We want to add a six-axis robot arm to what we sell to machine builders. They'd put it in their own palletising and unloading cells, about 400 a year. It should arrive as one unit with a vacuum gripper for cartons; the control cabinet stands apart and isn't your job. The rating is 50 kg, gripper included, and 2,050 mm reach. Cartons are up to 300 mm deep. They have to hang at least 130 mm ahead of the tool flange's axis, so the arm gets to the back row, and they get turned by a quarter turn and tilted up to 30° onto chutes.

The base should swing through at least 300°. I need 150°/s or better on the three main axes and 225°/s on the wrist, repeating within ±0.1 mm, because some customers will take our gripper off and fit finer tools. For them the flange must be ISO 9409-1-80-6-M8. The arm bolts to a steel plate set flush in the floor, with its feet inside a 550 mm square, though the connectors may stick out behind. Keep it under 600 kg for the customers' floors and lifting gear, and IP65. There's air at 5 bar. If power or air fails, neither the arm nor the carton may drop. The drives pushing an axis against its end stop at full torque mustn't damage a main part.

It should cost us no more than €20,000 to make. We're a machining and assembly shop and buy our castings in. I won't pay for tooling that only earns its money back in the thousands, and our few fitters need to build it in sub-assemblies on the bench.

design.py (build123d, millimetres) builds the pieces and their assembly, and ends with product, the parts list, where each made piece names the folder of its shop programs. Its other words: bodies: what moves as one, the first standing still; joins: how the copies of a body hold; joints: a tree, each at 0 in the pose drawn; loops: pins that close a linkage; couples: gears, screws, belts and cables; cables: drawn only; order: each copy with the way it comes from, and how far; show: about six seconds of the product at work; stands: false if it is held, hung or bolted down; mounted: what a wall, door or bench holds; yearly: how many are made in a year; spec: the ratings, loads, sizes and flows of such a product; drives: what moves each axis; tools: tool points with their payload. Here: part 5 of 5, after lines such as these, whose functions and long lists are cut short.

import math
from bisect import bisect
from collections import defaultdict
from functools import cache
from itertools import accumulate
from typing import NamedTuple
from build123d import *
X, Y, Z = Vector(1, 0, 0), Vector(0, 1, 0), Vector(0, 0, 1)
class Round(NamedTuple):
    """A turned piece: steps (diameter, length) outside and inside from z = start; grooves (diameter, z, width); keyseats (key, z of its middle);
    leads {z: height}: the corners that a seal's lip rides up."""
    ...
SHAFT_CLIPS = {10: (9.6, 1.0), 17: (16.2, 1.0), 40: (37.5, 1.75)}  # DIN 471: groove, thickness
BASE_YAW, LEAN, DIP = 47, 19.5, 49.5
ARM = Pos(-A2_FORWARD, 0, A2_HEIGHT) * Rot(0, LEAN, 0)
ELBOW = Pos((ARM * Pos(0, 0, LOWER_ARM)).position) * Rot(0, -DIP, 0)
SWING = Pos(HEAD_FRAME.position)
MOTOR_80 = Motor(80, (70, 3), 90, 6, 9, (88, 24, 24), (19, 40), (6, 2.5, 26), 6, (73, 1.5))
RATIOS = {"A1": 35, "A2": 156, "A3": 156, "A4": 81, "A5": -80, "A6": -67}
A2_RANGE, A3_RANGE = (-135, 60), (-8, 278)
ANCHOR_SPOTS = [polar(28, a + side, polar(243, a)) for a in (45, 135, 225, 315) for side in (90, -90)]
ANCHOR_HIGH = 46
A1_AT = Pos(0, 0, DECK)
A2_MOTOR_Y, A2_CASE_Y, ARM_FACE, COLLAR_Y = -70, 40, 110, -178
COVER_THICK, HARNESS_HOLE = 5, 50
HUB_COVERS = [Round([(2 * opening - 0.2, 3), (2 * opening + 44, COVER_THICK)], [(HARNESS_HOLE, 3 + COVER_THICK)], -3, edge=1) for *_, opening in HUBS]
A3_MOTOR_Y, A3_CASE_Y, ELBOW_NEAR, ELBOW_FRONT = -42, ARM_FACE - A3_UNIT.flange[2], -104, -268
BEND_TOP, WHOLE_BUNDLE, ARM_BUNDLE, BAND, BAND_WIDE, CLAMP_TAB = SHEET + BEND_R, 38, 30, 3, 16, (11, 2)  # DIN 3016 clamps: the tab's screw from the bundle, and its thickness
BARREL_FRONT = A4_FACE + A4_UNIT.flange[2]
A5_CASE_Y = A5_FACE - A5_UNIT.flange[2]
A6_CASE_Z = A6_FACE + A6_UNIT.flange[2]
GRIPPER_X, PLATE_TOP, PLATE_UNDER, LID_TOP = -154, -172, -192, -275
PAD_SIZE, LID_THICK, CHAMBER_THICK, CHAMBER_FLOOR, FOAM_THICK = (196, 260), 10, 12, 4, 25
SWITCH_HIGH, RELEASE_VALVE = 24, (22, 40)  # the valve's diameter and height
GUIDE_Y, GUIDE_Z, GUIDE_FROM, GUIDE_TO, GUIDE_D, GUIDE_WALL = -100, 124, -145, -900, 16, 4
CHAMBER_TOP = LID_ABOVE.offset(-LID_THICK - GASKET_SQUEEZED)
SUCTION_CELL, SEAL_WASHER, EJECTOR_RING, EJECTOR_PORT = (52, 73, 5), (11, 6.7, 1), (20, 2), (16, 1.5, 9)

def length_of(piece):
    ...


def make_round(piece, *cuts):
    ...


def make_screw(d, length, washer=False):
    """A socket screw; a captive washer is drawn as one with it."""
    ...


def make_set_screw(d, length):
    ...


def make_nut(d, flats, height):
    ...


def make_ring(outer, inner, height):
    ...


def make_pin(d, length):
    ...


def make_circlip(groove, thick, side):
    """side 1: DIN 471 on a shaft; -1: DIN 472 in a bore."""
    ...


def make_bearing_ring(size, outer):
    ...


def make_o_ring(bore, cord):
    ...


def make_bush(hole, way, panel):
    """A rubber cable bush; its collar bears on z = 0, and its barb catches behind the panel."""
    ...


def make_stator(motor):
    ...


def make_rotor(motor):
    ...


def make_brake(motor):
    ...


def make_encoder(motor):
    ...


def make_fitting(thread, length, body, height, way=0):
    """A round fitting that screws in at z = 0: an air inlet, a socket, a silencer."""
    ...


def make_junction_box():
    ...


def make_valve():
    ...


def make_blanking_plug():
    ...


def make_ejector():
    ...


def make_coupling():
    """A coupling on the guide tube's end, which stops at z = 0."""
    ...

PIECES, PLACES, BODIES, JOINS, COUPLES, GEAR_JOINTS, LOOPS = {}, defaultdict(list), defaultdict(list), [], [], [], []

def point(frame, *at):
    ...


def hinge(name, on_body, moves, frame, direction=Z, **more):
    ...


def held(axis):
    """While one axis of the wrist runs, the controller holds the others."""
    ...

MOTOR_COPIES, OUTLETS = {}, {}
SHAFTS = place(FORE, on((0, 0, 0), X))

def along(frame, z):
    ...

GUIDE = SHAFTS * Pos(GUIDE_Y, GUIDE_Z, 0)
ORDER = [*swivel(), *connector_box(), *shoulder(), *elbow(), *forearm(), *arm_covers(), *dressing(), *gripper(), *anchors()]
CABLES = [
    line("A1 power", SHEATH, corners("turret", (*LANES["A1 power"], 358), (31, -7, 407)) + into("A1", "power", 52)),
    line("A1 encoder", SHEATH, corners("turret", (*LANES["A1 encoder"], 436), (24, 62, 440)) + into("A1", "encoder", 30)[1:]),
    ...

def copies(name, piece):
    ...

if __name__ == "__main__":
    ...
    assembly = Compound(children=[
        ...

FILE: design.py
        *copies("Shaft circlip 40", make_circlip(*SHAFT_CLIPS[40], 1)),  # Shaft circlip 40
        *copies("Bearing 6804 inner", make_bearing_ring("6804", False)),  # Bearing 6804 inner
        *copies("Bearing 6804 outer", make_bearing_ring("6804", True)),  # Bearing 6804 outer
        *copies("Motor 80 stator", make_stator(MOTOR_80)),  # Motor 80 stator
        *copies("Motor 80 rotor", make_rotor(MOTOR_80)),  # Motor 80 rotor
        *copies("Motor 80 brake", make_brake(MOTOR_80)),  # Motor 80 brake
        *copies("Motor 80 encoder", make_encoder(MOTOR_80)),  # Motor 80 encoder
        *copies("O-ring 73x1.5", make_o_ring(73, 1.5)),  # O-ring 73x1.5
        *copies("Harness bush", make_bush(HARNESS_HOLE, ARM_BUNDLE + 4, length_of(HUB_COVERS[0]))),  # Harness bush
        *copies("Junction box", make_junction_box()),  # Junction box
        *copies("Solenoid valve", make_valve()),  # Solenoid valve
        *copies("Hose coupling", make_coupling()),  # Hose coupling
        *copies("Set screw M5x6", make_set_screw(5, 6)),  # Set screw M5x6
        *copies("Ejector", make_ejector()),  # Ejector
        *copies("Silencer", make_fitting(16, 8, 26, 42)),  # Silencer
        *copies("Vacuum gauge", make_fitting(10, 7, 28, 24)),  # Vacuum gauge
        *copies("Vacuum switch", make_fitting(10, 7, 16, SWITCH_HIGH)),  # Vacuum switch
        *copies("Release valve", make_fitting(10, 7, *RELEASE_VALVE)),  # Release valve
        *copies("Hose fitting", make_fitting(16, 8, 22, 10, 9)),  # Hose fitting
        *copies("Blanking plug", make_blanking_plug()),  # Blanking plug
        *copies("Sealing washer", make_ring(*SEAL_WASHER)),  # Sealing washer
        *copies("O-ring 20x2", make_o_ring(20, 2)),  # O-ring 20x2
        *copies("Dowel 8x16", make_pin(8, 16)),  # Dowel 8x16
        *copies("Anchor stud", make_round(Round([(16, ANCHOR_HIGH)], [], -ANCHOR_HIGH, edge=0.6))),  # Anchor stud
        *copies("Anchor washer", make_ring(30, 17, 3)),  # Anchor washer
        *copies("Anchor nut", make_nut(16, 24, 14.8)),  # Anchor nut
        *copies("Screw M3x8", make_screw(3, 8)),  # Screw M3x8
        *copies("Screw M4x10", make_screw(4, 10)),  # Screw M4x10
        *copies("Screw M4x12", make_screw(4, 12)),  # Screw M4x12
        *copies("Screw M4x18", make_screw(4, 18)),  # Screw M4x18
        *copies("Screw M4x35", make_screw(4, 35)),  # Screw M4x35
        *copies("Screw M5x10", make_screw(5, 10)),  # Screw M5x10
        *copies("Screw M5x12", make_screw(5, 12)),  # Screw M5x12
        *copies("Screw M5x16", make_screw(5, 16)),  # Screw M5x16
        *copies("Screw M5x20", make_screw(5, 20)),  # Screw M5x20
        *copies("Screw M5x25", make_screw(5, 25)),  # Screw M5x25
        *copies("Screw M6x10", make_screw(6, 10)),  # Screw M6x10
        *copies("Screw M6x12", make_screw(6, 12)),  # Screw M6x12
        *copies("Screw M6x16", make_screw(6, 16)),  # Screw M6x16
        *copies("Screw M6x18", make_screw(6, 18)),  # Screw M6x18
        *copies("Screw M6x20", make_screw(6, 20)),  # Screw M6x20
        *copies("Screw M6x25", make_screw(6, 25)),  # Screw M6x25
        *copies("Screw M6x55", make_screw(6, 55)),  # Screw M6x55
        *copies("Screw M6x80 with washer", make_screw(6, 80, True)),  # Screw M6x80 with washer
        *copies("Screw M8x16", make_screw(8, 16)),  # Screw M8x16
        *copies("Screw M8x20", make_screw(8, 20)),  # Screw M8x20
        *copies("Screw M8x25", make_screw(8, 25)),  # Screw M8x25
        *copies("Screw M8x25 with washer", make_screw(8, 25, True)),  # Screw M8x25 with washer
        *copies("Screw M8x30", make_screw(8, 30)),  # Screw M8x30
        *copies("Screw M8x35 with washer", make_screw(8, 35, True)),  # Screw M8x35 with washer
        *copies("Screw M8x65 with washer", make_screw(8, 65, True)),  # Screw M8x65 with washer
        *copies("Screw M8x70", make_screw(8, 70)),  # Screw M8x70
        *copies("Screw M10x30", make_screw(10, 30)),  # Screw M10x30
        *copies("Screw M10x45", make_screw(10, 45)),  # Screw M10x45
        *copies("Screw M12x40", make_screw(12, 40)),  # Screw M12x40
        *copies("Screw M12x45", make_screw(12, 45)),  # Screw M12x45
        *copies("Screw M12x55", make_screw(12, 55)),  # Screw M12x55
        *copies("Screw M12x110", make_screw(12, 110)),  # Screw M12x110
        *copies("Screw M16x50", make_screw(16, 50)),  # Screw M16x50
        *copies("Screw M16x55", make_screw(16, 55)),  # Screw M16x55
    ])

product = {
    "name": "Six-axis industrial robot, 50 kg, with vacuum gripper",
    "yearly": 400,
    "pieces": PIECES,
    "bodies": {"base": BODIES["base"], **BODIES},
    "joins": JOINS,
    # The ranges are the robot's own, without gripper, hose and guide tube; with these on, the controller narrows those of the wrist.
    "joints": [
        hinge("A1", "base", "turret", A1_AT, range=[BASE_YAW - 165, BASE_YAW + 165]),
        hinge("A2", "turret", "lower arm", ARM * Pos(0, A2_CASE_Y, 0), Y, range=[end - LEAN for end in A2_RANGE]),
        hinge("A3", "lower arm", "elbow", ELBOW * Pos(0, A3_CASE_Y, 0), Y, range=list(A3_RANGE)),
        hinge("A4", "elbow", "wrist", along(SHAFTS, BARREL_FRONT), range=[-360, 360], after=held("A4")),
        hinge("A5", "wrist", "swing", SWING * Pos(0, A5_CASE_Y, 0), Y, range=[90 - DIP - 125, 90 - DIP + 125], after=held("A5")),
        hinge("A6", "swing", "flange", along(SWING, A6_CASE_Z), range=[-450, 450], after=held("A6")),
        *GEAR_JOINTS,
    ],
    "couples": COUPLES,
    "loops": LOOPS,
    "drives": [{"joint": axis, "by": MOTOR_COPIES[axis][0] + MOTOR_COPIES[axis][1], "rated": rated, "peak": peak, "speed": speed, "brake": True, **more}
               for axis, rated, peak, speed, more in (("A1", 930, 2800, 180, {}), ("A2", 2680, 7000, 170, {}), ("A3", 1190, 3000, 175, {}), ("A4", 240, 600, 255, {}),
                                                      ("A5", 230, 600, 255, {"with": "A4"}), ("A6", 120, 240, 370, {"with": "A5"}))],
    "tools": [{"on": "Foam pad-1", "at": point(SWING, GRIPPER_X, 0, CHAMBER_TOP.origin.Z - CHAMBER_THICK - FOAM_THICK), "payload_kg": 46}],  # 50 kg with the gripper
    "cables": CABLES,
    "order": ORDER,
    "show": [{"move": dict(zip(RATIOS, pose)), "seconds": seconds} for pose, seconds in (((0, -42, 30, 0, 12, 0), 1.2), ((0, -10, 36, 0, -26, 0), 0.9), ((170, -8, 55, 0, -47, 60), 1.8),
                                                                                         ((170, -38, 44, 25, -6, 85), 1.2), ((0, 0, 0, 0, 0, 0), 1.8))],
    "stands": False,
    "mounted": ["Base-1", *(f"Anchor stud-{k + 1}" for k in range(len(ANCHOR_SPOTS)))],  # the studs stand in a steel plate that is anchored flush in the floor, and are drawn only above it
    "spec": {"grams": 540000, "ip": 65, "mates": [["Tool flange-1", "PCD 80"]],
             "flows": [{"of": "air", "bar": 5, "in": point(GUIDE, 0, 0, GUIDE_FROM + 16), "out": point(GUIDE, 0, 0, GUIDE_TO - 16), "bore": 8}]},
}
